**Background**

Workshops that drill, ream and tap small batches on a drill press change the size of the work many times a day. With an ordinary vise, much of that time goes into winding the jaw in and out. They need a low, quick-closing drill press vise that is bolted to the table and worked by one hand.

**Goals**

- Take work up to 150 mm between the jaws and 45 mm high, with jaws at least 135 mm wide.
- Hold round stock of 5 to 20 mm diameter so that it locates itself, lying or standing.
- Let the jaw be pushed to the work from any opening with less than 30 N.
- Clamp within two turns of the handle once the jaw touches the work, and free the jaw within half a turn back.
- Clamp with at least 4.5 kN from a hand force of 150 N, and stay clamped when the hand is taken away.
- Let a drill of up to 25 mm pass through the work on the vise's centre line and run 10 mm beyond it.

**Constraints**

- Volume: 3,000 a year.
- The vise mounts on drill tables with 18 mm T-slots and M16 tee bolts.
- Without the hand control and whatever carries it out of the body, the vise is at most 380 mm long, 170 mm wide and 95 mm high. Spindle travel on a drill press is short, and two vises often stand side by side.
- Mass is at most 15 kg, so that one person can lift it onto the table.
- It works in cutting oil and chips, with occasional oiling and greasing by hand. Every part that wears must be replaceable with hand tools.

# The design

## What the clamp force does to a low vise

I size the parts for 5 kN. The worst work is thin and gripped near the top of the jaws. The screw pushes 56 mm above the table and the work resists at about 80 mm, so 5 kN × 24 mm = 120 N m tips the moving jaw back and lifts its nose. The same force bends the bed and pulls the fixed jaw away from the screw's housing.

## Closing fast and still locking

| Option | At the brief's limits | Verdict |
|---|---|---|
| Plain screw, 6.35 mm pitch | 150 / 6.35 = 24 turns | too slow |
| Screw with 25 mm lead | 6 turns; lead angle about 22° on a 20 mm mean diameter, which needs friction near 0.4 to lock | too slow, and lets go |
| Toothed rack in the bed, short screw in the jaw | 10 mm teeth leave up to 1.6 turns | quick enough, but the rack lies where drill and chips come through |
| Long screw with a half nut that swings out | jaw and screw slide freely, then the thread picks up | chosen |

The screw is a 7/8-4 stub Acme. Its lead angle is atan(6.35 / (π × 20)) = 5.8°, so it locks down to a friction of about 0.1.

## Making the handle work the nut

There is no separate lever. A sleeve, the yoke, rides on the screw inside the housing and carries the half nut on a pin. A leaf spring in the yoke rubs on the thread crests.

- **Clockwise:** the spring's drag turns the yoke 40°. A cam on the nut's back rides up the housing wall and swings the nut 12° into the thread. The spring then slips.
- **Back:** the yoke returns, the nut hangs out, and a side screw pushes its tail if oil holds it.

At 35 N the spring and its reaction drag with 2 × 35 × 0.12 × 11.1 = 93 N mm. I estimate 30 N mm of resistance.

With the nut out, its teeth clear the crests by (23.5 − 22.225) / 2 = 0.64 mm. With the jaw against the work the screw cannot advance to let the teeth in, so the yoke has 1.75 mm of float along it.

When clamping, the nut pushes the yoke's 5.5 mm front cheek against the housing wall. The nut's flat back rests on the side wall, which takes the thread's torque and backs the nut against the spreading force.

## Keeping the jaw down and square

A tongue 38.85 mm wide and 58.5 mm long runs in a 39 mm slot. A keeper plate under it hooks below the bed's lips with 0.15 mm play. A dovetail would also hold the jaw down, but it needs angled cuts and an adjusting strip.

At full opening the ways support the jaw only 7.5 mm behind its plate seat, so the keeper reaches 22 mm ahead of that seat. Its nose then carries 120 N m / 29.5 mm = 4.1 kN, and the front M6 screw 4.1 × 70 / 50.5 = 5.7 kN.

Tongue and keeper run on under the housing. At full opening the tongue's tail is 32 mm inside the housing's rear face; a tongue that stopped outside would lengthen the base by that much.

## A bed that lets the drill through

Base, fixed jaw and housing are one casting. A bolted-on jaw would add two machined joints in the load path.

From the handle end, the housing's rear face is at 75.5 mm. Then come the jaw's back (17 mm), two 10 mm plates and the 171.5 mm opening, which puts the fixed seat at 284 mm. The jaw's foot and rear bolt slots bring the length to 340 mm.

The bed is 31.5 mm high, and 29 mm in the relief just before the fixed jaw. Beside the keeper track stand two rails 49.2 mm wide. Work at the top of the jaws bends them there with 5 kN × 65.5 mm = 328 N m, about 24 MPa on a section modulus of 13,800 mm³. Cast iron breaks near 250 MPa.

Four open slots, 17.5 mm wide, take the M16 bolts inside the jaws' width.

## Gripping flat and round work

The hardened plates are 152.4 mm wide, the usual 6 in size. The fixed one has crossed 90° grooves, 8 mm wide for lying stock and 6 mm for standing stock. Rods above 11.3 and 8.5 mm rest on the groove edges instead of the flanks.

## Reaching the force by hand

The bar slides through the screw. Fully out, the far ball's centre is 118 mm from the axis: 150 N × 118 mm = 17.7 N m. At a friction of 0.17 the thread takes 2.8 N m per kN, and the bores and tip about 0.6, so the clamp force is 17.7 / 3.4 = 5.2 kN.

The crowned tip turns on a small contact circle and so wastes little torque. A hard pad keeps it from denting the iron.

## Pieces and processes at 3,000 a year

| Piece | Material | Process | What it asks of the shape |
|---|---|---|---|
| Base | cast iron | sand cast, milled, ground, painted | draft, fillets, pocket open from below |
| Movable jaw | ductile cast iron EN-GJS-500-7 | sand cast, milled, painted | draft on the back |
| Vee and plain plates | 16MnCr5 | milled from bar, case hardened, ground | same blank, broken edges |
| Keeper | S355 | laser cut, drilled | flat, clearance holes only |
| Lead screw | C45 | turned, threaded, crown hardened | chamfered thread start |
| Thrust pad | spring steel | laser cut from hard strip | plain disc |
| Handle bar | C45 | turned, polished | thread reliefs |
| Ball ends (2) | 11SMnPb30 | turned, polished | flat seat |
| Half nut | phosphor bronze | sand cast, milled, threaded on the lathe | chamfered thread ends |
| Yoke | 11SMnPb30 | turned, window milled | round corners in the spring's seat |
| Drag spring | spring steel | laser cut, formed | generous bends |

Bought: all screws but the lead screw, the locknut, spring washers, the 4 × 45 pivot pin and the 5 mm ball that ties the screw's tip to the jaw.

## Putting it together through the underside

1. Screw the plates to their jaws, put the thrust pad in its socket and lower the jaw onto the ways.
2. Join yoke, spring, half nut and pin, and lift the unit into the housing from below.
3. Turn the lead screw through housing and nut into the jaw. Fit the ball and its screw from below.
4. Fit the keeper, which covers that screw.
5. Set the side screw so that the screw slides freely, and lock it.
6. Fit bar and balls with thread lock.

## Check against the brief

| Target | Verdict |
|---|---|
| Opening 150 mm | met, 171.5 mm |
| Work 45 mm high, jaws 135 mm wide | met, 54 and 152.4 mm |
| Round stock 5 to 20 mm | met; a 5 mm rod stands 2 mm out of the wider groove, and the larger sizes rest on the groove edges |
| Push under 30 N | to be tested; estimate 20 N |
| Clamp within two turns, free within half a turn | to be tested; estimates up to 1.5 turns, and 40° once the thread is unloaded; missed for clamping again on the same work, see below |
| 4.5 kN from 150 N | to be tested; 5.2 kN by sum, with the bar slid fully out |
| Stays clamped | the thread locks down to a friction of 0.1, which fresh grease can reach; then only the drag of bores and tip holds it; to be tested greased, with a finer pitch if it creeps back |
| 25 mm drill, 10 mm beyond | met; 39 mm slot, 16.6 mm down to the keeper |
| 18 mm T-slots, M16 | met for the bolts, 16 mm in 17.5 mm slots; open for the tables: using all four bolts needs T-slots across the vise, about 300 mm apart; the buyer must be asked for their spacing, and any other needs the base's slots moved |
| 380 × 170 × 95 mm | met, 340 × 152.4 × 85.5 mm |
| 15 kg | met, 13 kg |
| Oil, chips, greasing by hand | not shown; the thread can be greased behind the jaw, but nothing keeps chips from the nut; the housing's rear bore needs a wiper, then a test in chips |
| Wearing parts replaceable | met for plates, pad, spring, nut, yoke, lead screw, movable jaw and keeper, with keys, a spanner, a pin punch and padded grips for the ball ends; missed for the ways, which can only be reground, and for the housing's bores and pocket walls; before release these need screwed-on steel strips, slip-in bushes and a screwed-in liner, which the model doesn't have yet and whose room in the casting has to be worked out |

Limits in use, the first two and the last still open:

- The handle's ends reach 78 mm, and 128 mm with the bar slid out, from an axis 56 mm above the table. Full turns need the table to end no more than about 45 mm beyond the base's handle end. Whether the buyer's tables do is still to be asked; larger ones need a longer screw.
- After a release the yoke may still lie against the front wall, with no float left. To clamp again on the same work, the jaw is first drawn back a little and pushed up. That misses the two turns from contact; a light spring must push the yoke off that wall, and the model has none yet.
- Work thinner than 7.5 mm must lie on parallels, because the plates start that far above the ways.
- Work gripped 60 mm off centre puts an estimated 110 to 210 MPa into the corners of the movable jaw's neck. It needs a packing piece of the same width at the other end.
- A freshly greased thread can give about 7 kN, and every stress rises with it. That makes the packing piece essential. If it is forgotten, the neck sees up to 210 × 7 / 5 = 294 MPa, which can break a jaw of the base's iron and throw the work. The movable jaw is therefore cast in ductile iron EN-GJS-500-7, which breaks near 500 MPa and costs more. Before release it must hold 7 kN at one end without packing in a test.

design.py (build123d, millimetres) builds the pieces and their assembly, and ends with product, the parts list, where each made piece names the folder of its shop programs. Its other words: bodies: what moves as one, the first standing still; joins: how the copies of a body hold; joints: a tree, each at 0 in the pose drawn; holds_by: the pair that keeps a setting, or hand, or load; flexible: thin and springy; stops: copies that meet at the end of a range; loops: pins that close a linkage; followers: pushed along until they touch; order: each copy with the way it comes from, and how far; show: about six seconds of the product at work; stands: false if it is held, hung or bolted down; mounted: what a wall, door or bench holds; yearly: how many are made in a year; spec: the ratings, loads, sizes and flows of such a product; lead: screwed in along its way.

FILE: design.py
"""Rapid nut drill press vise, 6 in jaws. x across the jaws, y from the handle end to the fixed jaw, z up."""
from math import cos, radians, sin, sqrt, tan

from build123d import *


# Base
WIDTH, LENGTH, BED_Z, FOOT_Z = 152.4, 340, 31.5, 17.5
STEP_Z, STEP_Y, STEP_FOOT_Y, WAYS_Y, RELIEF_W = 29, 70, 63, 85, 9
DRAFT, CAST_R, ROOT_R, EDGE_R, CUTTER_R = 1.5, 3, 2, 1, 8
SLOT_W, TUNNEL_W, TUNNEL_Z, MOUTH_R = 39, 56, 37.5, 5
SLOT_END_Y, TUNNEL_L, TRACK_W, TRACK_Z, TRACK_END_Y = 279, 42, 54, 15, 292  # slot ends and keeper track
BOLT_SLOT_W = 17.5  # takes the M16 or 5/8 in tee bolts of an 18 mm T-slot table, or smaller ones with a clamping washer
SIDE_SLOT = (57, 26.5)
REAR_SLOT = (53, 327.5)
HOUSING_Z, HOUSING_R = 82, 4
HOUSING_FOOT, HOUSING_TOP = (71, 4, 76.5), (65, 9, 74)  # width, front y, rear y
PAD_Y, PAD_Z, PAD_TOP_W, PAD_FOOT_W, PAD_SLOPE = 3.5, 73.5, 29, 42, 25
SIDE_SCREW_Z, SIDE_SCREW_L, SIDE_SEAT_X, SIDE_SEAT_D = 65, 25, -31.5, 16  # spot face under the locknut
POCKET_L, POCKET_Y, POCKET_Z, THRUST_W = 50, 43, 76, 47  # nut pocket, as wide as the slot but for its thrust wall

# Jaws and plates
JAW_DEPTH, OPENING, GAP = 54, 171.5, 49.5  # GAP: how far the jaws stand open
FIXED_FACE_Y, PLATE_T, PLATE_Z, LEDGE = 274, 10, 39, 4
JAW_TOP_Z, JAW_STEP_Z, JAW_TOP_T, JAW_STEP_T, JAW_NECK_T, JAW_LEAN = 82, 78.5, 9, 13, 18.5, 6.5
PLATE_SCREW_X, PLATE_SCREW_Z, PLATE_GRIP, COUNTERBORE_D, COUNTERSINK_D = 55, 62.5, 12, 12, 8  # screw heads behind the fixed jaw
LEVEL_VEE_Z, LEVEL_VEE_W, UPRIGHT_VEE_W, VEE_ROOT_W, VEE_ROOT = 75, 8, 6, 1.5, 0.2  # 90 degree grooves, their round roots
RECESS_W, RECESS_T, RIB_W, RIB_H, RIB_Z = 73, 15, 36, 6, 44
TONGUE_W, TONGUE_BACK, TONGUE_Z = SLOT_W - 0.15, 49, TRACK_Z - 0.15
NOSE, BRACE_W, BRACE_RISE = 9.5, 120, 11  # the tongue's nose and the brace over it, under the plate
KEEPER_W, KEEPER_L, KEEPER_T, KEEPER_Y, WASHER_T = 52, 70, 10, -13, 0.5
KEEPER_SCREWS_Y, KEEPER_SCREW_L, KEEPER_TAP = (-38.5, 2.5), 20, 11.5
M3, M3_CLEAR, M3_CORE, M6, M6_CLEAR, M6_CORE, M8, M8_CORE = 3, 3.4, 2.5, 6, 6.6, 5, 8, 6.8

# Lead screw, 7/8-4 with the stub Acme form of ASME B1.8, right hand, and its handle
AXIS_Z, SCREW_D, PITCH, FLANK, ROOT_D, GROOVE_W, CREST_CHAMFER, TURNS = 56, 22.225, 6.35, 14.5, 17.9, 2.6, 0.3, 40
SCREW_L, HANDLE_AT, BORE_D, THREAD_CHAMFER, END_CHAMFER, EDGE_BREAK = 335.5, 315, 22.5, 2.5, 1, 0.5
SOCKET_D, SOCKET_FLOOR, TIP_D, TIP_L, TIP_CROWN_R = 16, 3.5, 15.8, 13, 60  # crowned tip and its socket
THRUST_PAD_D, THRUST_PAD_T = 15.5, 1.5
BALL_D, BALL_AT, BALL_PLAY, NECK_D, NECK_R = 5, 4.8, 0.5, 12, 3  # retaining ball and its groove
BALL_HOLE_D, BALL_SCREW_L, BALL_TAP_Z = 5.1, 25, 46.3
BAR_D, BAR_L, BAR_HOLE_D, KNOB_D, KNOB_SEAT = 11.5, 122, 12, 19, 7.5
STUD_L, STUD_NECK_L, STUD_NECK_D, KNOB_TAP, KNOB_DRILL = 10, 2, 6.4, 12, 14  # M8 ends of the bar

# Rapid nut: x and y about the screw's axis, looking from the handle, with the nut in mesh
YOKE_SWING, NUT_SWING, END_PLAY = 40, 12, 0.25
YOKE_FLOAT = 1.75  # the yoke gives way along the screw, so that the nut drops fully into mesh with the jaw against the work
YOKE_D, YOKE_BORE_D, CHEEK_T, CHEEK_BEVEL, YOKE_CONE = 37.5, 22.4, 5.5, (3, 1), 5
OPEN_STOP_X, SHUT_STOP_X, LEAF_SEAT_X, LEAF_SEAT_W, LEAF_SEAT_R = -5, 8, 14, 15, 5
PIVOT_AT, PIVOT_R, PIN_D, PIN_L, PIN_HOLE_D, PIN_PRESS_D = 15, 3.25, 4, 45, 4.1, 3.97
NUT_L, NUT_R, NUT_BORE_D, NUT_ROOT_D, NUT_GROOVE_W, NUT_MOUTH_D, CLEAR_D = 36, 17, 18.3, 22.8, 3.2, 24, 23.5  # grooves wider than standard, to drop into mesh
CAM_Y, CAM_R, BACK_LOW_Y = -1, 5, -15
TAIL_AT, TAIL_FLAT, TAIL_STOP_Y = 17.8, (4, 8), 17  # the tail's flat, from the axis and along the wall with the nut out
LEAF_T, LEAF_W, LEAF_L, LEAF_FOOT, LEAF_HOLE_AT, LEAF_SLOPE, LEAF_R, LEAF_CROWN_R, LEAF_SCREW_L = 0.6, 14.5, 35, 9, 4.5, 7, 3, 30, 5

PLATE_H = BED_Z + JAW_DEPTH - PLATE_Z
PLATE_SCREWS = [(x, PLATE_SCREW_Z) for x in (-PLATE_SCREW_X, PLATE_SCREW_X)]
POCKET_ENDS = (POCKET_Y - POCKET_L / 2, POCKET_Y + POCKET_L / 2)
FIXED_SEAT_Y = FIXED_FACE_Y + PLATE_T
JAW_Y = FIXED_FACE_Y - GAP - PLATE_T
TIP_Y = JAW_Y - SOCKET_FLOOR - THRUST_PAD_T
BALL_Y, BALL_Z = TIP_Y - JAW_Y - BALL_AT, AXIS_Z - NECK_D / 2 - BALL_D / 2 - BALL_PLAY
BALL_SEAT_Z = BALL_Z - BALL_D / 2 - BALL_SCREW_L  # the screw under the ball is run home on its head, and leaves the ball its play
HOUSING_REAR_Y = HOUSING_FOOT[2] + (HOUSING_TOP[2] - HOUSING_FOOT[2]) * (RIB_Z - RIB_H / 3 - FOOT_Z) / (HOUSING_Z - FOOT_Z)
RIB_T = FIXED_FACE_Y - OPENING - PLATE_T - HOUSING_REAR_Y
YOKE_L, WINDOW_L = POCKET_L - YOKE_FLOAT, NUT_L + END_PLAY
YOKE_FRONT = WINDOW_L / 2 + CHEEK_T
UNIT_Y = POCKET_ENDS[0] + END_PLAY / 2 + YOKE_FRONT
PIVOT = (-PIVOT_AT * cos(radians(YOKE_SWING)), PIVOT_AT * sin(radians(YOKE_SWING)))  # level with the screw when the nut is out
LEAF_SCREW_Z = LEAF_L / 2 - LEAF_HOLE_AT
NUT_PHASE = (UNIT_Y + NUT_L / 2 - TIP_Y + PITCH / 2) % PITCH
UP = (Align.CENTER, Align.CENTER, Align.MIN)
SLOPE = tan(radians(DRAFT))


def turned(point, angle, about=(0, 0)):
    x, y, _ = Vector(about) + (Vector(point) - Vector(about)).rotate(Axis.Z, angle)
    return x, y


def corners(sketch, *points):
    return [sketch.vertices().sort_by_distance(p)[0] for p in points]


def jaw_outline(seat, way, foot):
    """Top and back of either jaw as (y, z), from the plate seat down to the height of its foot."""
    steps = [(0, JAW_TOP_Z), (JAW_TOP_T, JAW_TOP_Z - JAW_TOP_T * SLOPE), (JAW_STEP_T, JAW_STEP_Z),
             (JAW_NECK_T, JAW_STEP_Z - (JAW_NECK_T - JAW_STEP_T) * SLOPE), (JAW_NECK_T + (JAW_STEP_Z - foot) * tan(radians(JAW_LEAN)), foot)]
    return [(seat + way * t, z) for t, z in steps]


def groove_width(width, depth):
    return width + 2 * depth * tan(radians(FLANK))


def thread_turn(*steps):
    """One turn of a groove, from its (diameter, width) at the bottom and at each step up its flanks."""
    flank = [(d / 2, width / 2) for d, width in steps]
    with BuildPart() as turn:
        with BuildSketch(Plane.XZ):
            Polygon(*[(r, -z) for r, z in flank], *flank[::-1], align=None)
        sweep(path=Edge.make_helix(PITCH, PITCH, SCREW_D / 2), is_frenet=True)
    return turn.part


def base_blank(stock=0):
    """The outside of the base; `stock` stands on the faces that are machined."""
    relief_y, lean = FIXED_SEAT_Y - LEDGE, FOOT_Z * SLOPE
    back = jaw_outline(FIXED_SEAT_Y, 1, FOOT_Z)
    relief = [(relief_y - RELIEF_W + 0.2, STEP_Z), (relief_y - 0.3, STEP_Z)]
    with BuildPart() as blank:
        with BuildSketch(Plane.YZ) as side:
            Polygon((0, -stock), (LENGTH, -stock), (LENGTH - lean, FOOT_Z), *back[:0:-1],
                    (FIXED_SEAT_Y - stock / 2, JAW_TOP_Z), (FIXED_SEAT_Y - stock, PLATE_Z + stock), (relief_y, PLATE_Z + stock), *relief[::-1],
                    (relief_y - RELIEF_W, BED_Z + stock), (WAYS_Y, BED_Z + stock), (WAYS_Y - 0.2, STEP_Z),
                    (STEP_Y, STEP_Z), (STEP_FOOT_Y, FOOT_Z), (lean, FOOT_Z), align=None)
            fillet(corners(side, (STEP_FOOT_Y, FOOT_Z), (STEP_Y, STEP_Z), back[1], back[2], back[4]), CAST_R)
            fillet(corners(side, *relief, (WAYS_Y, STEP_Z)), ROOT_R)
            fillet(corners(side, (0, FOOT_Z), (LENGTH, FOOT_Z), back[3]), EDGE_R)
        extrude(amount=WIDTH / 2 + 2 * stock, both=True)
        # Nut housing, blended into the feet
        with BuildPart() as housing:
            for z, (w, front, rear) in ((FOOT_Z, HOUSING_FOOT), (HOUSING_Z, HOUSING_TOP)):
                with BuildSketch(Plane.XY.offset(z)), Locations((0, (front + rear) / 2)):
                    Rectangle(w, rear - front)
            loft()
            fillet([e for e in housing.edges() if e.center().Z > FOOT_Z + 1], HOUSING_R)
        fillet(blank.edges().sort_by_distance((HOUSING_FOOT[0] / 2, POCKET_Y, FOOT_Z))[0], CAST_R)
        # Pad where the screw enters
        with BuildSketch(Plane.XZ.offset(-PAD_Y).rotated((-DRAFT / 1.5, 0, 0))):
            Polygon((-PAD_FOOT_W / 2, TUNNEL_Z - 1), (PAD_FOOT_W / 2, TUNNEL_Z - 1), (PAD_TOP_W / 2, PAD_Z), (-PAD_TOP_W / 2, PAD_Z), align=None)
        extrude(amount=-6, taper=-PAD_SLOPE)
        fillet(blank.edges(Select.LAST).filter_by_position(Axis.Z, TUNNEL_Z, HOUSING_Z), EDGE_R)
        # Bolt slots
        with BuildSketch(Plane.XY.offset(-stock)):
            for way in (-1, 1):
                for (x, y), (dx, dy) in ((SIDE_SLOT, (30, 0)), (REAR_SLOT, (0, 30))):
                    SlotCenterPoint((way * (x + dx), y + dy), (way * x, y), BOLT_SLOT_W)
        extrude(amount=FOOT_Z + stock + 1, taper=-DRAFT / 1.5, mode=Mode.SUBTRACT)
        fillet(blank.edges(Select.LAST).filter_by(GeomType.CIRCLE).filter_by_position(Axis.Z, FOOT_Z - 0.01, FOOT_Z + 0.01), EDGE_R)
    return blank.part


def tunnel():
    """The passage under the front of the housing, with its mouth rounded at the feet."""
    with BuildPart() as room:
        with BuildSketch(Plane.XZ) as end:
            Trapezoid(TUNNEL_W, TUNNEL_Z, 90 - DRAFT, align=(Align.CENTER, Align.MIN))
            fillet(end.vertices().group_by(Axis.Y)[-1], CAST_R)
        extrude(amount=-TUNNEL_L)
        fillet(room.edges().group_by(Axis.Y)[-1].group_by(Axis.Z)[-1], ROOT_R)
        with BuildSketch():
            Rectangle(TUNNEL_W + 2 * MOUTH_R, 2 * MOUTH_R)
            with Locations((0, MOUTH_R + 0.2)), GridLocations(TUNNEL_W + 2 * MOUTH_R, 0, 2, 1):
                Circle(MOUTH_R, mode=Mode.SUBTRACT)
        extrude(amount=FOOT_Z + CAST_R, taper=DRAFT)
    return room.part


def make_base():
    with BuildPart() as base:
        add(base_blank())
        add(tunnel(), mode=Mode.SUBTRACT)
        # Keeper track, slot and nut pocket, milled from below
        front, rear = POCKET_ENDS
        for w, start, end, top in ((TRACK_W, front, TRACK_END_Y, TRACK_Z), (SLOT_W, front, SLOT_END_Y, TUNNEL_Z), (SLOT_W, front, rear, POCKET_Z)):
            with BuildSketch(), Locations((0, (start + end) / 2)):
                RectangleRounded(w, end - start, CUTTER_R)
            extrude(amount=top, mode=Mode.SUBTRACT)
        with BuildSketch(), Locations((0, front + CUTTER_R)):
            SlotOverall(THRUST_W, 2 * CUTTER_R)
        extrude(amount=POCKET_Z, mode=Mode.SUBTRACT)
        # Screw bores, side screw with its spot face, plate screws
        with Locations(Location((0, 0, AXIS_Z), (90, 0, 0))):
            Hole(BORE_D / 2, WAYS_Y)
        with Locations(Location((SIDE_SEAT_X - 5, POCKET_Y, SIDE_SCREW_Z), (0, -90, 0))):
            CounterBoreHole(M8 / 2, SIDE_SEAT_D / 2, 5, SIDE_SCREW_L)
        with Locations(*[Location((x, FIXED_SEAT_Y + 2 * PLATE_GRIP, z), (-90, 0, 0)) for x, z in PLATE_SCREWS]):
            CounterBoreHole(M6_CLEAR / 2, COUNTERBORE_D / 2, PLATE_GRIP, 2 * PLATE_GRIP)
    return base.part


def jaw_blank(stock=0):
    """The movable jaw above its tongue; `stock` stands on the faces that are machined."""
    back = jaw_outline(0, -1, BED_Z - stock)
    with BuildPart() as blank:
        with BuildSketch(Plane.YZ) as side:
            Polygon((stock, JAW_TOP_Z), *back[1:], (LEDGE, BED_Z - 1.4 * stock), (LEDGE, PLATE_Z + stock), (stock, PLATE_Z + stock), align=None)
            fillet(corners(side, back[1], back[2]), CAST_R)
            fillet(corners(side, back[3]), EDGE_R)
        extrude(amount=WIDTH / 2 + 2 * stock, both=True)
        # Recess that passes round the housing, and the rib that stops against it
        with BuildSketch() as recess:
            with Locations((0, -RECESS_T)):
                Trapezoid(RECESS_W + 1, RECESS_T, 90 - DRAFT, align=(Align.CENTER, Align.MAX))
            fillet(recess.vertices().group_by(Axis.Y)[-1], ROOT_R)
        extrude(amount=JAW_TOP_Z, mode=Mode.SUBTRACT)
        with BuildSketch(Plane.XZ.offset(RECESS_T)), Locations((0, RIB_Z)):
            SlotOverall(RIB_W, RIB_H)
        extrude(amount=RIB_T - RECESS_T, taper=PAD_SLOPE)
    return blank.part


def tongue_blank(stock=0):
    """The tongue that runs in the slot; its top has draft toward the tail, which stays as cast."""
    tail, nose, root = -TONGUE_BACK, NOSE + stock, (-RECESS_T, STEP_Z)
    with BuildPart() as tongue:
        with BuildSketch(Plane.YZ) as side:
            Polygon((tail, TONGUE_Z - stock), (stock, TONGUE_Z - 1.6 * stock), (nose, TONGUE_Z - 1.4 * stock), (nose, BED_Z),
                    (-RECESS_T, BED_Z), root, (tail, STEP_Z + (tail + RECESS_T) * SLOPE), align=None)
            fillet(corners(side, root, (tail, STEP_Z)), ROOT_R)
        extrude(amount=TONGUE_W / 2 + 2 * stock, both=True)
    return tongue.part


def brace_blank(stock=0):
    """The middle of the ledge, which runs out over the tongue's nose and slopes back toward the ends."""
    with BuildPart() as brace:
        with BuildSketch(Plane.YZ):
            Polygon((stock, BED_Z - 1.4 * stock), (NOSE + stock, BED_Z - stock), (NOSE + stock, PLATE_Z + 0.8 * stock), (stock, PLATE_Z + stock), align=None)
        extrude(amount=BRACE_W / 2, both=True)
        with BuildSketch():
            Polygon((-BRACE_W / 2, LEDGE), (0, 0), (BRACE_W / 2, LEDGE), (0, LEDGE + BRACE_RISE), align=None)
        extrude(amount=AXIS_Z, mode=Mode.INTERSECT)
    return brace.part


def make_movable_jaw():
    """Origin at floor level, under the middle of the plate seat."""
    with BuildPart() as jaw:
        add(tongue_blank())
        fillet(jaw.edges().filter_by(Axis.Z).group_by(Axis.Y)[-1], CAST_R)
        add([jaw_blank(), brace_blank()])
        with Locations(Location((0, -RECESS_T, AXIS_Z), (90, 0, 0))):
            Hole(SOCKET_D / 2, RECESS_T - SOCKET_FLOOR)
        with Locations(*[Location((x, -2 * PLATE_GRIP, z), (90, 0, 0)) for x, z in PLATE_SCREWS]):
            CounterBoreHole(M6_CLEAR / 2, COUNTERBORE_D / 2, PLATE_GRIP, 2 * PLATE_GRIP)
        # From below: two keeper screws, and the ball with its screw
        rear, front = KEEPER_SCREWS_Y
        for y, d, top in ((rear, M6, STEP_Z), (front, M6, TONGUE_Z + KEEPER_TAP), (front, M6_CORE, TONGUE_Z + KEEPER_TAP + 2),
                          (BALL_Y, COUNTERBORE_D, BALL_SEAT_Z), (BALL_Y, M6_CLEAR, BED_Z), (BALL_Y, M6, BALL_TAP_Z), (BALL_Y, BALL_HOLE_D, AXIS_Z)):
            with Locations((0, y)):
                Cylinder(d / 2, top, align=UP, mode=Mode.SUBTRACT)
    return jaw.part


def make_plain_plate():
    """Origin in the middle of the back's lower edge; the gripping face looks toward -y."""
    with BuildPart() as plate:
        Box(WIDTH, PLATE_T, PLATE_H, align=(Align.CENTER, Align.MAX, Align.MIN))
        chamfer(plate.edges().filter_by(Axis.Y, reverse=True), EDGE_BREAK)
        with Locations(*[Location((x, -PLATE_T, z - PLATE_Z), (90, 0, 0)) for x, z in PLATE_SCREWS]):
            CounterSinkHole(M6 / 2, COUNTERSINK_D / 2, counter_sink_angle=90)
    return plate.part


def make_vee_plate():
    with BuildPart() as plate:
        add(make_plain_plate())
        for plane, width in ((Plane((0, -PLATE_T, LEVEL_VEE_Z - PLATE_Z), (0, 1, 0), (1, 0, 0)), LEVEL_VEE_W), (Plane((0, -PLATE_T, 0), (0, 1, 0), (0, 0, 1)), UPRIGHT_VEE_W)):
            with BuildSketch(plane):
                RegularPolygon(width / 2, 4)
                SlotOverall(width + 2 * VEE_ROOT, VEE_ROOT_W)
            extrude(amount=WIDTH, both=True, mode=Mode.SUBTRACT)
    return plate.part


def make_keeper():
    """It reaches past the tongue's nose, where it holds the jaw down."""
    with BuildPart() as keeper:
        with BuildSketch(), Locations((0, KEEPER_Y)):
            RectangleRounded(KEEPER_W, KEEPER_L, CAST_R)
        extrude(amount=KEEPER_T)
        with Locations(*[(0, y) for y in KEEPER_SCREWS_Y]):
            Hole(M6_CLEAR / 2)
    return keeper.part


def make_thrust_pad():
    with BuildPart() as pad:
        Cylinder(THRUST_PAD_D / 2, THRUST_PAD_T, align=UP)
    return pad.part


def make_lead_screw():
    """Along z from the tip, which is crowned so that it turns lightly under load."""
    mouth = groove_width(GROOVE_W, (SCREW_D - ROOT_D) / 2 - CREST_CHAMFER)
    turn = thread_turn((ROOT_D, GROOVE_W), (SCREW_D - 2 * CREST_CHAMFER, mouth), (SCREW_D + 2 * CREST_CHAMFER, mouth + 4 * CREST_CHAMFER))
    rim = (TIP_D / 2, TIP_CROWN_R - sqrt(TIP_CROWN_R**2 - TIP_D**2 / 4))
    with BuildPart() as screw:
        with BuildSketch(Plane.XZ) as half:
            with BuildLine():
                RadiusArc((0, 0), rim, -TIP_CROWN_R)
                Polyline(rim, (TIP_D / 2, TIP_L), (SCREW_D / 2, TIP_L), (SCREW_D / 2, SCREW_L), (0, SCREW_L), (0, 0))
            make_face()
            for corner, size in ((rim, EDGE_BREAK), ((SCREW_D / 2, TIP_L), THREAD_CHAMFER), ((SCREW_D / 2, SCREW_L), END_CHAMFER)):
                chamfer(corners(half, corner), size)
            with Locations((NECK_D / 2 + NECK_R, BALL_AT)):
                Circle(NECK_R, mode=Mode.SUBTRACT)
        revolve(axis=Axis.Z)
        for k in range(1, TURNS):
            add(Pos(Z=k * PITCH) * turn, mode=Mode.SUBTRACT)
        with Locations(Location((0, 0, HANDLE_AT), (0, 90, 0))):
            Hole(BAR_HOLE_D / 2)
    return screw.part


def make_handle_bar():
    shoulder, end = BAR_L / 2, BAR_L / 2 + STUD_L
    with BuildPart() as bar:
        with BuildSketch(Plane.XZ) as half:
            Polygon((0, 0), (BAR_D / 2, 0), (BAR_D / 2, shoulder), (STUD_NECK_D / 2, shoulder), (STUD_NECK_D / 2, shoulder + STUD_NECK_L),
                    (M8 / 2, shoulder + STUD_NECK_L), (M8 / 2, end), (0, end), align=None)
            chamfer(corners(half, (M8 / 2, end)), END_CHAMFER)
            mirror(about=Plane.XZ)
        revolve(axis=Axis.Z)
    return bar.part


def make_ball_end():
    """Its seat lies on z = 0."""
    with BuildPart() as knob:
        with Locations((0, 0, KNOB_SEAT)):
            Sphere(KNOB_D / 2)
        split(bisect_by=Plane.XY)
        Cylinder(M8 / 2, KNOB_TAP, align=UP, mode=Mode.SUBTRACT)
        Cylinder(M8_CORE / 2, KNOB_DRILL, align=UP, mode=Mode.SUBTRACT)
    return knob.part


def with_nut_out(x, y):
    """The point of the nut that lies at (x, y) of the yoke when the nut has swung out of mesh."""
    return turned((x, y), NUT_SWING, PIVOT)


def nut_section():
    """The half nut before its thread. The cam rides up the pocket's wall and the flat back below it lands there; the tail
    over the pivot meets the side screw; tail and heel meet the yoke's two stops."""
    cam, low = (-SLOT_W / 2, CAM_Y), (-SLOT_W / 2, BACK_LOW_Y)
    tail = [with_nut_out(*turned(p, -YOKE_SWING)) for p in ((-TAIL_AT, TAIL_FLAT[1]), (-TAIL_AT, TAIL_FLAT[0]), (-PIVOT_AT - PIVOT_R, 0))]
    with BuildSketch() as section:
        Circle(NUT_R)
        split(bisect_by=Plane.YZ.offset(SHUT_STOP_X), keep=Keep.BOTTOM)
        split(bisect_by=Plane.XZ)
        Polygon(low, (0, -NUT_R), with_nut_out(OPEN_STOP_X, 0), with_nut_out(OPEN_STOP_X, TAIL_STOP_Y), *tail, cam, align=None)
        fillet(corners(section, cam), CAM_R)
        fillet(corners(section, low), EDGE_R)
        with Locations(with_nut_out(0, 0)):
            Circle(CLEAR_D / 2, mode=Mode.SUBTRACT)
    return section.sketch


def make_half_nut():
    depth = (NUT_ROOT_D - NUT_BORE_D) / 2 + 0.25
    section, turn = nut_section(), thread_turn((NUT_ROOT_D, NUT_GROOVE_W), (NUT_ROOT_D - 2 * depth, groove_width(NUT_GROOVE_W, depth)))
    with BuildPart() as nut:
        extrude(section, NUT_L, dir=(0, 0, 1))
        with Locations((0, 0, NUT_L), Location((0, 0, 0), (180, 0, 0))):
            CounterSinkHole(NUT_BORE_D / 2, NUT_MOUTH_D / 2, counter_sink_angle=90)
        for k in range(-2, int(NUT_L / PITCH) + 1):
            add(Pos(Z=NUT_PHASE + k * PITCH) * turn, mode=Mode.SUBTRACT)
        with Locations(PIVOT):
            Hole(PIN_HOLE_D / 2)
    return nut.part


def make_yoke():
    """A sleeve that rides on the screw, with z = 0 in the middle of the window that takes the nut; its ends clear the pocket's corners."""
    r, rear, (across, along) = YOKE_D / 2, YOKE_FRONT - YOKE_L, CHEEK_BEVEL
    with BuildPart() as yoke:
        with BuildSketch(Plane.XZ):
            Polygon((0, rear), (r - YOKE_CONE, rear), (r, rear + YOKE_CONE), (r, YOKE_FRONT - along), (r - across, YOKE_FRONT), (0, YOKE_FRONT), align=None)
        revolve(axis=Axis.Z)
        with Locations((0, 0, YOKE_FRONT)):
            CounterSinkHole(YOKE_BORE_D / 2, YOKE_BORE_D / 2 + EDGE_BREAK, counter_sink_angle=90)
        # Window, whose floors stop the nut both ways, and the seat of the drag spring
        for x, y in ((OPEN_STOP_X, r), (SHUT_STOP_X, LEAF_SEAT_W / 2)):
            with Locations((x, y)):
                Box(YOKE_D, YOKE_D, WINDOW_L, align=(Align.MAX, Align.MAX, Align.CENTER), mode=Mode.SUBTRACT)
        with BuildSketch(Plane.YZ):
            RectangleRounded(LEAF_SEAT_W, WINDOW_L, LEAF_SEAT_R)
        extrude(amount=LEAF_SEAT_X, mode=Mode.SUBTRACT)
        with Locations(Location((r, 0, LEAF_SCREW_Z), (0, 90, 0))):
            Hole(M3 / 2, r)
        # The pin slips through the front cheek and is pressed into the rear one
        with Locations((*PIVOT, YOKE_FRONT)):
            CounterBoreHole(PIN_PRESS_D / 2, PIN_HOLE_D / 2, YOKE_FRONT)
    return yoke.part


def leaf_line():
    """The corners of the drag spring's middle line as (x, z): end of the foot, root, crown and tip."""
    foot, slope = LEAF_SEAT_X - LEAF_T / 2, radians(LEAF_SLOPE)
    crown = SCREW_D / 2 + LEAF_T / 2 - (LEAF_CROWN_R + LEAF_T / 2) * (1 / cos(slope) - 1)
    crown_z = LEAF_L / 2 - LEAF_FOOT - (foot - crown) / tan(slope)
    return (foot, LEAF_L / 2), (foot, LEAF_L / 2 - LEAF_FOOT), (crown, crown_z), (crown + (crown_z + LEAF_L / 2) * tan(slope), -LEAF_L / 2)


def make_drag_spring():
    """A leaf that is screwed into the yoke by its foot; its crown rubs on the crests."""
    _, root, crown, _ = line = leaf_line()
    with BuildPart() as leaf:
        with BuildSketch(Plane.XZ):
            with BuildLine() as middle:
                Polyline(*line)
                for corner, r in ((root, LEAF_R), (crown, LEAF_CROWN_R)):
                    fillet(corners(middle, corner), r + LEAF_T / 2)
                offset(amount=LEAF_T / 2, kind=Kind.INTERSECTION)
            make_face()
        extrude(amount=LEAF_W / 2, both=True)
        with BuildSketch(Plane.YZ):
            RectangleRounded(LEAF_W, LEAF_L, LEAF_SEAT_R)
            with Locations((0, LEAF_SCREW_Z)):
                Circle(M3_CLEAR / 2, mode=Mode.SUBTRACT)
        extrude(amount=LEAF_SEAT_X, mode=Mode.INTERSECT)
    return leaf.part


def socket_screw(d, length, head, socket, depth, point=0.6):
    """A screw whose shank points to -z; head is its outline as (r, z), from the bearing face up."""
    with BuildPart() as screw:
        with BuildSketch(Plane.XZ):
            Polygon((0, -length), (d / 2 - point, -length), (d / 2, point - length), (d / 2, 0), *head, align=None)
        revolve(axis=Axis.Z)
        with BuildSketch(Plane.XY.offset(head[-1][1])):
            RegularPolygon(socket / 2, 6, major_radius=False)
        extrude(amount=-depth, mode=Mode.SUBTRACT)
    return screw.part


def make_plate_screw():  # ISO 4762 M6 x 20
    return socket_screw(M6, 20, [(5, 0), (5, 5.4), (4.5, 6), (0, 6)], 5, 3.3)


def button_screw(d, length, socket):
    """ISO 7380"""
    return socket_screw(d, length, [(r * d, z * d) for r, z in ((0.9, 0), (0.9, 0.08), (0.8, 0.22), (0.38, 0.55), (0, 0.55))], socket, d / 3, d / 10)


def make_keeper_screw():
    return button_screw(M6, KEEPER_SCREW_L, 4)


def make_retaining_screw():
    return button_screw(M6, BALL_SCREW_L, 4)


def make_spring_screw():
    return button_screw(M3, LEAF_SCREW_L, 2)


def make_side_screw():  # ISO 4026 M8 x 25, flat point 5.5
    return socket_screw(M8, SIDE_SCREW_L, [(0, 0)], 4, 5, point=1.25)


def make_locknut():  # ISO 4032 M8
    with BuildPart() as nut:
        with BuildSketch():
            RegularPolygon(6.5, 6, major_radius=False)
        extrude(amount=6.8)
        with BuildSketch(Plane.XZ):
            Polygon((M8 / 2, 0), (6.5, 0), (7.6, 0.8), (7.6, 6), (6.5, 6.8), (M8 / 2, 6.8), align=None)
        revolve(axis=Axis.Z, mode=Mode.INTERSECT)
    return nut.part


def make_washer():  # DIN 137 M6
    with BuildPart() as washer:
        Cylinder(6, WASHER_T, align=UP)
        Hole(3.2)
    return washer.part


def make_pivot_pin():  # ISO 2338 4 x 45
    with BuildPart() as pin:
        Cylinder(PIN_D / 2, PIN_L, align=UP)
        chamfer(pin.edges().filter_by(GeomType.CIRCLE), 0.4)
    return pin.part


def make_ball():
    with BuildPart() as ball:
        Sphere(BALL_D / 2)
    return ball.part


UNIT = Location((0, UNIT_Y, AXIS_Z), (90, 0, 0))  # the middle of the half nut
HANDLE_Y, KEEPER_Z = TIP_Y - HANDLE_AT, TONGUE_Z - KEEPER_T

if __name__ == "__main__":
    plate_screw, keeper_screw, washer, ball_end = make_plate_screw(), make_keeper_screw(), make_washer(), make_ball_end()
    assembly = Compound(children=[
        Location() * make_base(),  # Base-1
        Location((0, FIXED_SEAT_Y, PLATE_Z)) * make_vee_plate(),  # Vee plate-1
        Location((0, JAW_Y, 0)) * make_movable_jaw(),  # Movable jaw-1
        Location((0, JAW_Y, PLATE_Z), (0, 0, 180)) * make_plain_plate(),  # Plain plate-1
        *[Location((x, FIXED_SEAT_Y + PLATE_GRIP, z), (-90, 0, 0)) * plate_screw for x, z in PLATE_SCREWS],  # Plate screw
        *[Location((x, JAW_Y - PLATE_GRIP, z), (90, 0, 0)) * plate_screw for x, z in PLATE_SCREWS],  # Plate screw
        Location((0, JAW_Y, KEEPER_Z)) * make_keeper(),  # Keeper-1
        *[Location((0, JAW_Y + y, KEEPER_Z - WASHER_T)) * washer for y in KEEPER_SCREWS_Y],  # Spring washer
        *[Location((0, JAW_Y + y, KEEPER_Z - WASHER_T), (180, 0, 0)) * keeper_screw for y in KEEPER_SCREWS_Y],  # Keeper screw
        Location((0, JAW_Y + BALL_Y, BALL_Z)) * make_ball(),  # Retaining ball-1
        Location((0, JAW_Y + BALL_Y, BALL_SEAT_Z), (180, 0, 0)) * make_retaining_screw(),  # Retaining screw-1
        Location((0, JAW_Y - SOCKET_FLOOR, AXIS_Z), (90, 0, 0)) * make_thrust_pad(),  # Thrust pad-1
        Location((0, TIP_Y, AXIS_Z), (90, 0, 0)) * make_lead_screw(),  # Lead screw-1
        Location((0, HANDLE_Y, AXIS_Z), (0, 90, 0)) * make_handle_bar(),  # Handle bar-1
        *[Location((way * BAR_L / 2, HANDLE_Y, AXIS_Z), (0, way * 90, 0)) * ball_end for way in (-1, 1)],  # Ball end
        UNIT * make_yoke(),  # Yoke-1
        UNIT * Location((0, 0, -NUT_L / 2)) * make_half_nut(),  # Half nut-1
        UNIT * Location((*PIVOT, YOKE_FRONT - EDGE_BREAK - PIN_L)) * make_pivot_pin(),  # Pivot pin-1
        UNIT * make_drag_spring(),  # Drag spring-1
        UNIT * Location((LEAF_SEAT_X - LEAF_T, 0, LEAF_SCREW_Z), (0, -90, 0)) * make_spring_screw(),  # Spring screw-1
        Location((-TAIL_AT - SIDE_SCREW_L, POCKET_Y, SIDE_SCREW_Z), (0, -90, 0)) * make_side_screw(),  # Side screw-1
        Location((SIDE_SEAT_X, POCKET_Y, SIDE_SCREW_Z), (0, -90, 0)) * make_locknut(),  # Locknut-1
    ])


BLUE = "#41688a paint"
SHUT_TURN, OPEN_TURN = GAP / PITCH * 360, (GAP - OPENING) / PITCH * 360
BAR_PLAY = BAR_L / 2 - SCREW_D / 2

product = {
    "name": "Rapid nut drill press vise",
    "yearly": 3000,
    "pieces": {
        "Base": {"folder": "base", "material": "cast iron", "finish": BLUE, "threads": [
            {"male": False, "d": M8, "pitch": 1.25, "from": [SIDE_SEAT_X, POCKET_Y, SIDE_SCREW_Z], "to": [-SLOT_W / 2, POCKET_Y, SIDE_SCREW_Z]}]},
        "Movable jaw": {"folder": "movable_jaw", "material": "ductile cast iron EN-GJS-500-7", "finish": BLUE},
        "Vee plate": {"folder": "vee_plate", "material": "case-hardening steel 16MnCr5", "finish": "steel"},
        "Plain plate": {"folder": "plain_plate", "material": "case-hardening steel 16MnCr5", "finish": "steel"},
        "Keeper": {"folder": "keeper", "material": "structural steel S355", "finish": "blackened steel"},
        "Lead screw": {"folder": "lead_screw", "material": "steel C45", "finish": "steel"},
        "Thrust pad": {"folder": "thrust_pad", "material": "spring steel", "finish": "blackened steel"},
        "Handle bar": {"folder": "handle_bar", "material": "steel C45", "finish": "steel", "threads": [
            {"male": True, "d": M8, "pitch": 1.25, "from": [0, 0, way * (BAR_L / 2 + STUD_NECK_L)], "to": [0, 0, way * (BAR_L / 2 + STUD_L)]} for way in (-1, 1)]},
        "Ball end": {"folder": "ball_end", "material": "free-cutting steel 11SMnPb30", "finish": "steel", "threads": [
            {"male": False, "d": M8, "pitch": 1.25, "from": [0, 0, 0], "to": [0, 0, KNOB_TAP]}]},
        "Half nut": {"folder": "half_nut", "material": "phosphor bronze", "finish": "bronze"},
        "Yoke": {"folder": "yoke", "material": "free-cutting steel 11SMnPb30", "finish": "blackened steel"},
        "Drag spring": {"folder": "drag_spring", "material": "spring steel", "finish": "blackened steel", "flexible": True},
        "Plate screw": {"bought": "ISO4762 M6x20", "finish": "blackened steel"},
        "Keeper screw": {"bought": "ISO7380 M6x20", "finish": "blackened steel"},
        "Spring washer": {"bought": "DIN137 M6"},
        "Retaining ball": {"bought": "BALL 5"},
        "Retaining screw": {"bought": "ISO7380 M6x25", "finish": "blackened steel"},
        "Spring screw": {"bought": "ISO7380 M3x5", "finish": "blackened steel"},
        "Pivot pin": {"bought": "ISO2338 4x45"},
        "Side screw": {"bought": "ISO4026 M8x25", "finish": "blackened steel"},
        "Locknut": {"bought": "ISO4032 M8", "finish": "steel"},
    },
    "bodies": {
        "frame": ["Base-1"],
        "jaw": ["Movable jaw-1", "Plain plate-1", "Plate screw-3", "Plate screw-4", "Keeper-1", "Spring washer-1", "Spring washer-2",
                "Keeper screw-1", "Keeper screw-2", "Retaining ball-1", "Retaining screw-1", "Thrust pad-1"],
        "screw": ["Lead screw-1"],
        "handle": ["Handle bar-1", "Ball end-1", "Ball end-2"],
        "yoke": ["Yoke-1", "Pivot pin-1", "Drag spring-1", "Spring screw-1"],
        "nut": ["Half nut-1"],
    },
    "joins": [["Pivot pin-1", "Yoke-1", "press"]],
    "joints": [
        {"name": "jaw", "type": "slide", "on": "frame", "moves": "jaw", "at": [0, JAW_Y, BED_Z], "axis": [0, 1, 0], "range": [GAP - OPENING, GAP]},
        # The handle works both of the next two. Turned back, the screw takes the yoke along by the drag spring, and the nut swings out
        {"name": "release", "type": "hinge", "on": "frame", "moves": "yoke", "at": [0, UNIT_Y, AXIS_Z], "axis": [0, -1, 0], "range": [0, YOKE_SWING],
         "holds_by": ["Drag spring-1", "Lead screw-1"]},
        {"name": "screw", "type": "screw", "on": "yoke", "moves": "screw", "at": [0, TIP_Y, AXIS_Z], "axis": [0, 1, 0], "pitch": PITCH, "range": [OPEN_TURN, SHUT_TURN]},
        {"name": "nut", "type": "hinge", "on": "yoke", "moves": "nut", "at": [PIVOT[0], UNIT_Y, AXIS_Z + PIVOT[1]], "axis": [0, 1, 0], "range": [0, NUT_SWING]},
        {"name": "handle", "type": "slide", "on": "screw", "moves": "handle", "at": [0, HANDLE_Y, AXIS_Z], "axis": [1, 0, 0],
         "range": [-BAR_PLAY, BAR_PLAY], "holds_by": "hand"},
    ],
    "loops": [{"between": ["screw", "jaw"], "at": [0, TIP_Y, AXIS_Z], "axis": [0, 1, 0]}],
    "followers": [{"joint": "nut", "between": ["Half nut-1", "Base-1"], "toward": 1}],
    "stops": [
        {"joint": "jaw", "at": GAP, "between": ["Plain plate-1", "Vee plate-1"]},
        {"joint": "jaw", "at": GAP - OPENING, "between": ["Movable jaw-1", "Base-1"]},
        {"joint": "handle", "at": BAR_PLAY, "between": ["Ball end-1", "Lead screw-1"]},
        {"joint": "handle", "at": -BAR_PLAY, "between": ["Ball end-2", "Lead screw-1"]},
        {"joint": "release", "at": 0, "between": ["Half nut-1", "Base-1"]},
        {"joint": "release", "at": YOKE_SWING, "between": ["Half nut-1", "Side screw-1"]},
        {"joint": "nut", "at": 0, "between": ["Half nut-1", "Yoke-1"]},
        {"joint": "nut", "at": NUT_SWING, "between": ["Half nut-1", "Yoke-1"]},
    ],
    "order": [
        {"put": ["Base-1"]},
        {"put": ["Vee plate-1"], "from": [0, 0, 1], "travel": 50},
        {"put": ["Plate screw-1", "Plate screw-2"], "from": [0, 1, 0], "travel": 35},
        {"group": "jaw", "steps": [
            {"put": ["Movable jaw-1"]},
            {"put": ["Plain plate-1"], "from": [0, 1, 0], "travel": 20},
            {"put": ["Plate screw-3", "Plate screw-4"], "from": [0, -1, 0], "travel": 35},
            {"put": ["Thrust pad-1"], "from": [0, -1, 0], "travel": 25}]},
        {"put": ["@jaw"], "from": [0, 0, 1], "travel": 80},
        {"group": "rapid nut", "steps": [
            {"put": ["Yoke-1"]},
            {"put": ["Drag spring-1"], "from": [-1, 0, 0], "travel": 40},
            {"put": ["Spring screw-1"], "from": [-1, 0, 0], "travel": 40},
            {"put": ["Half nut-1"], "from": [-1, 0, 0], "travel": 30},
            {"put": ["Pivot pin-1"], "from": [0, -1, 0], "travel": 50}]},
        {"put": ["@rapid nut"], "from": [0, 0, -1], "travel": 80},
        {"put": ["Lead screw-1"], "from": [0, -1, 0], "travel": 220, "lead": PITCH, "at": [0, TIP_Y, AXIS_Z]},
        {"put": ["Retaining ball-1"], "from": [0, 0, -1], "travel": 55},
        {"put": ["Retaining screw-1"], "from": [0, 0, -1], "travel": 50},
        {"put": ["Keeper-1"], "from": [0, 0, -1], "travel": 20},
        {"put": ["Spring washer-1", "Spring washer-2"], "from": [0, 0, -1], "travel": 15},
        {"put": ["Keeper screw-1", "Keeper screw-2"], "from": [0, 0, -1], "travel": 25},
        {"put": ["Side screw-1"], "from": [-1, 0, 0], "travel": 25},
        {"put": ["Locknut-1"], "from": [-1, 0, 0], "travel": 20},
        {"put": ["Handle bar-1"], "from": [-1, 0, 0], "travel": 90},
        {"put": ["Ball end-1"], "from": [-1, 0, 0], "travel": 15},
        {"put": ["Ball end-2"], "from": [1, 0, 0], "travel": 15},
    ],
    "show": [
        {"move": {"release": YOKE_SWING}, "seconds": 0.5},
        {"move": {"release": 0}, "seconds": 0.5},
        {"move": {"screw": SHUT_TURN}, "seconds": 4, "steady": True},
        {"move": {"handle": BAR_PLAY}, "seconds": 0.5},
        {"move": {"handle": 0}, "seconds": 0.5},
    ],
    "stands": False,
    "mounted": ["Base-1"],
    "spec": {
        "size": [WIDTH, None, BED_Z + JAW_DEPTH],  # without the handle
        "grams": 13000,
        "mates": [["Base-1", "tee bolt slots"]],
        "work": [{"drive": "screw", "by": "hand", "out": "jaw", "travel": OPENING, "newtons": 5000}],
        "loads": [{"on": "Base-1", "newtons": 5000, "way": [0, 1, 0], "at": [0, FIXED_SEAT_Y, PLATE_SCREW_Z]},
                  {"joint": "screw", "newton_metres": 17}],
    },
}
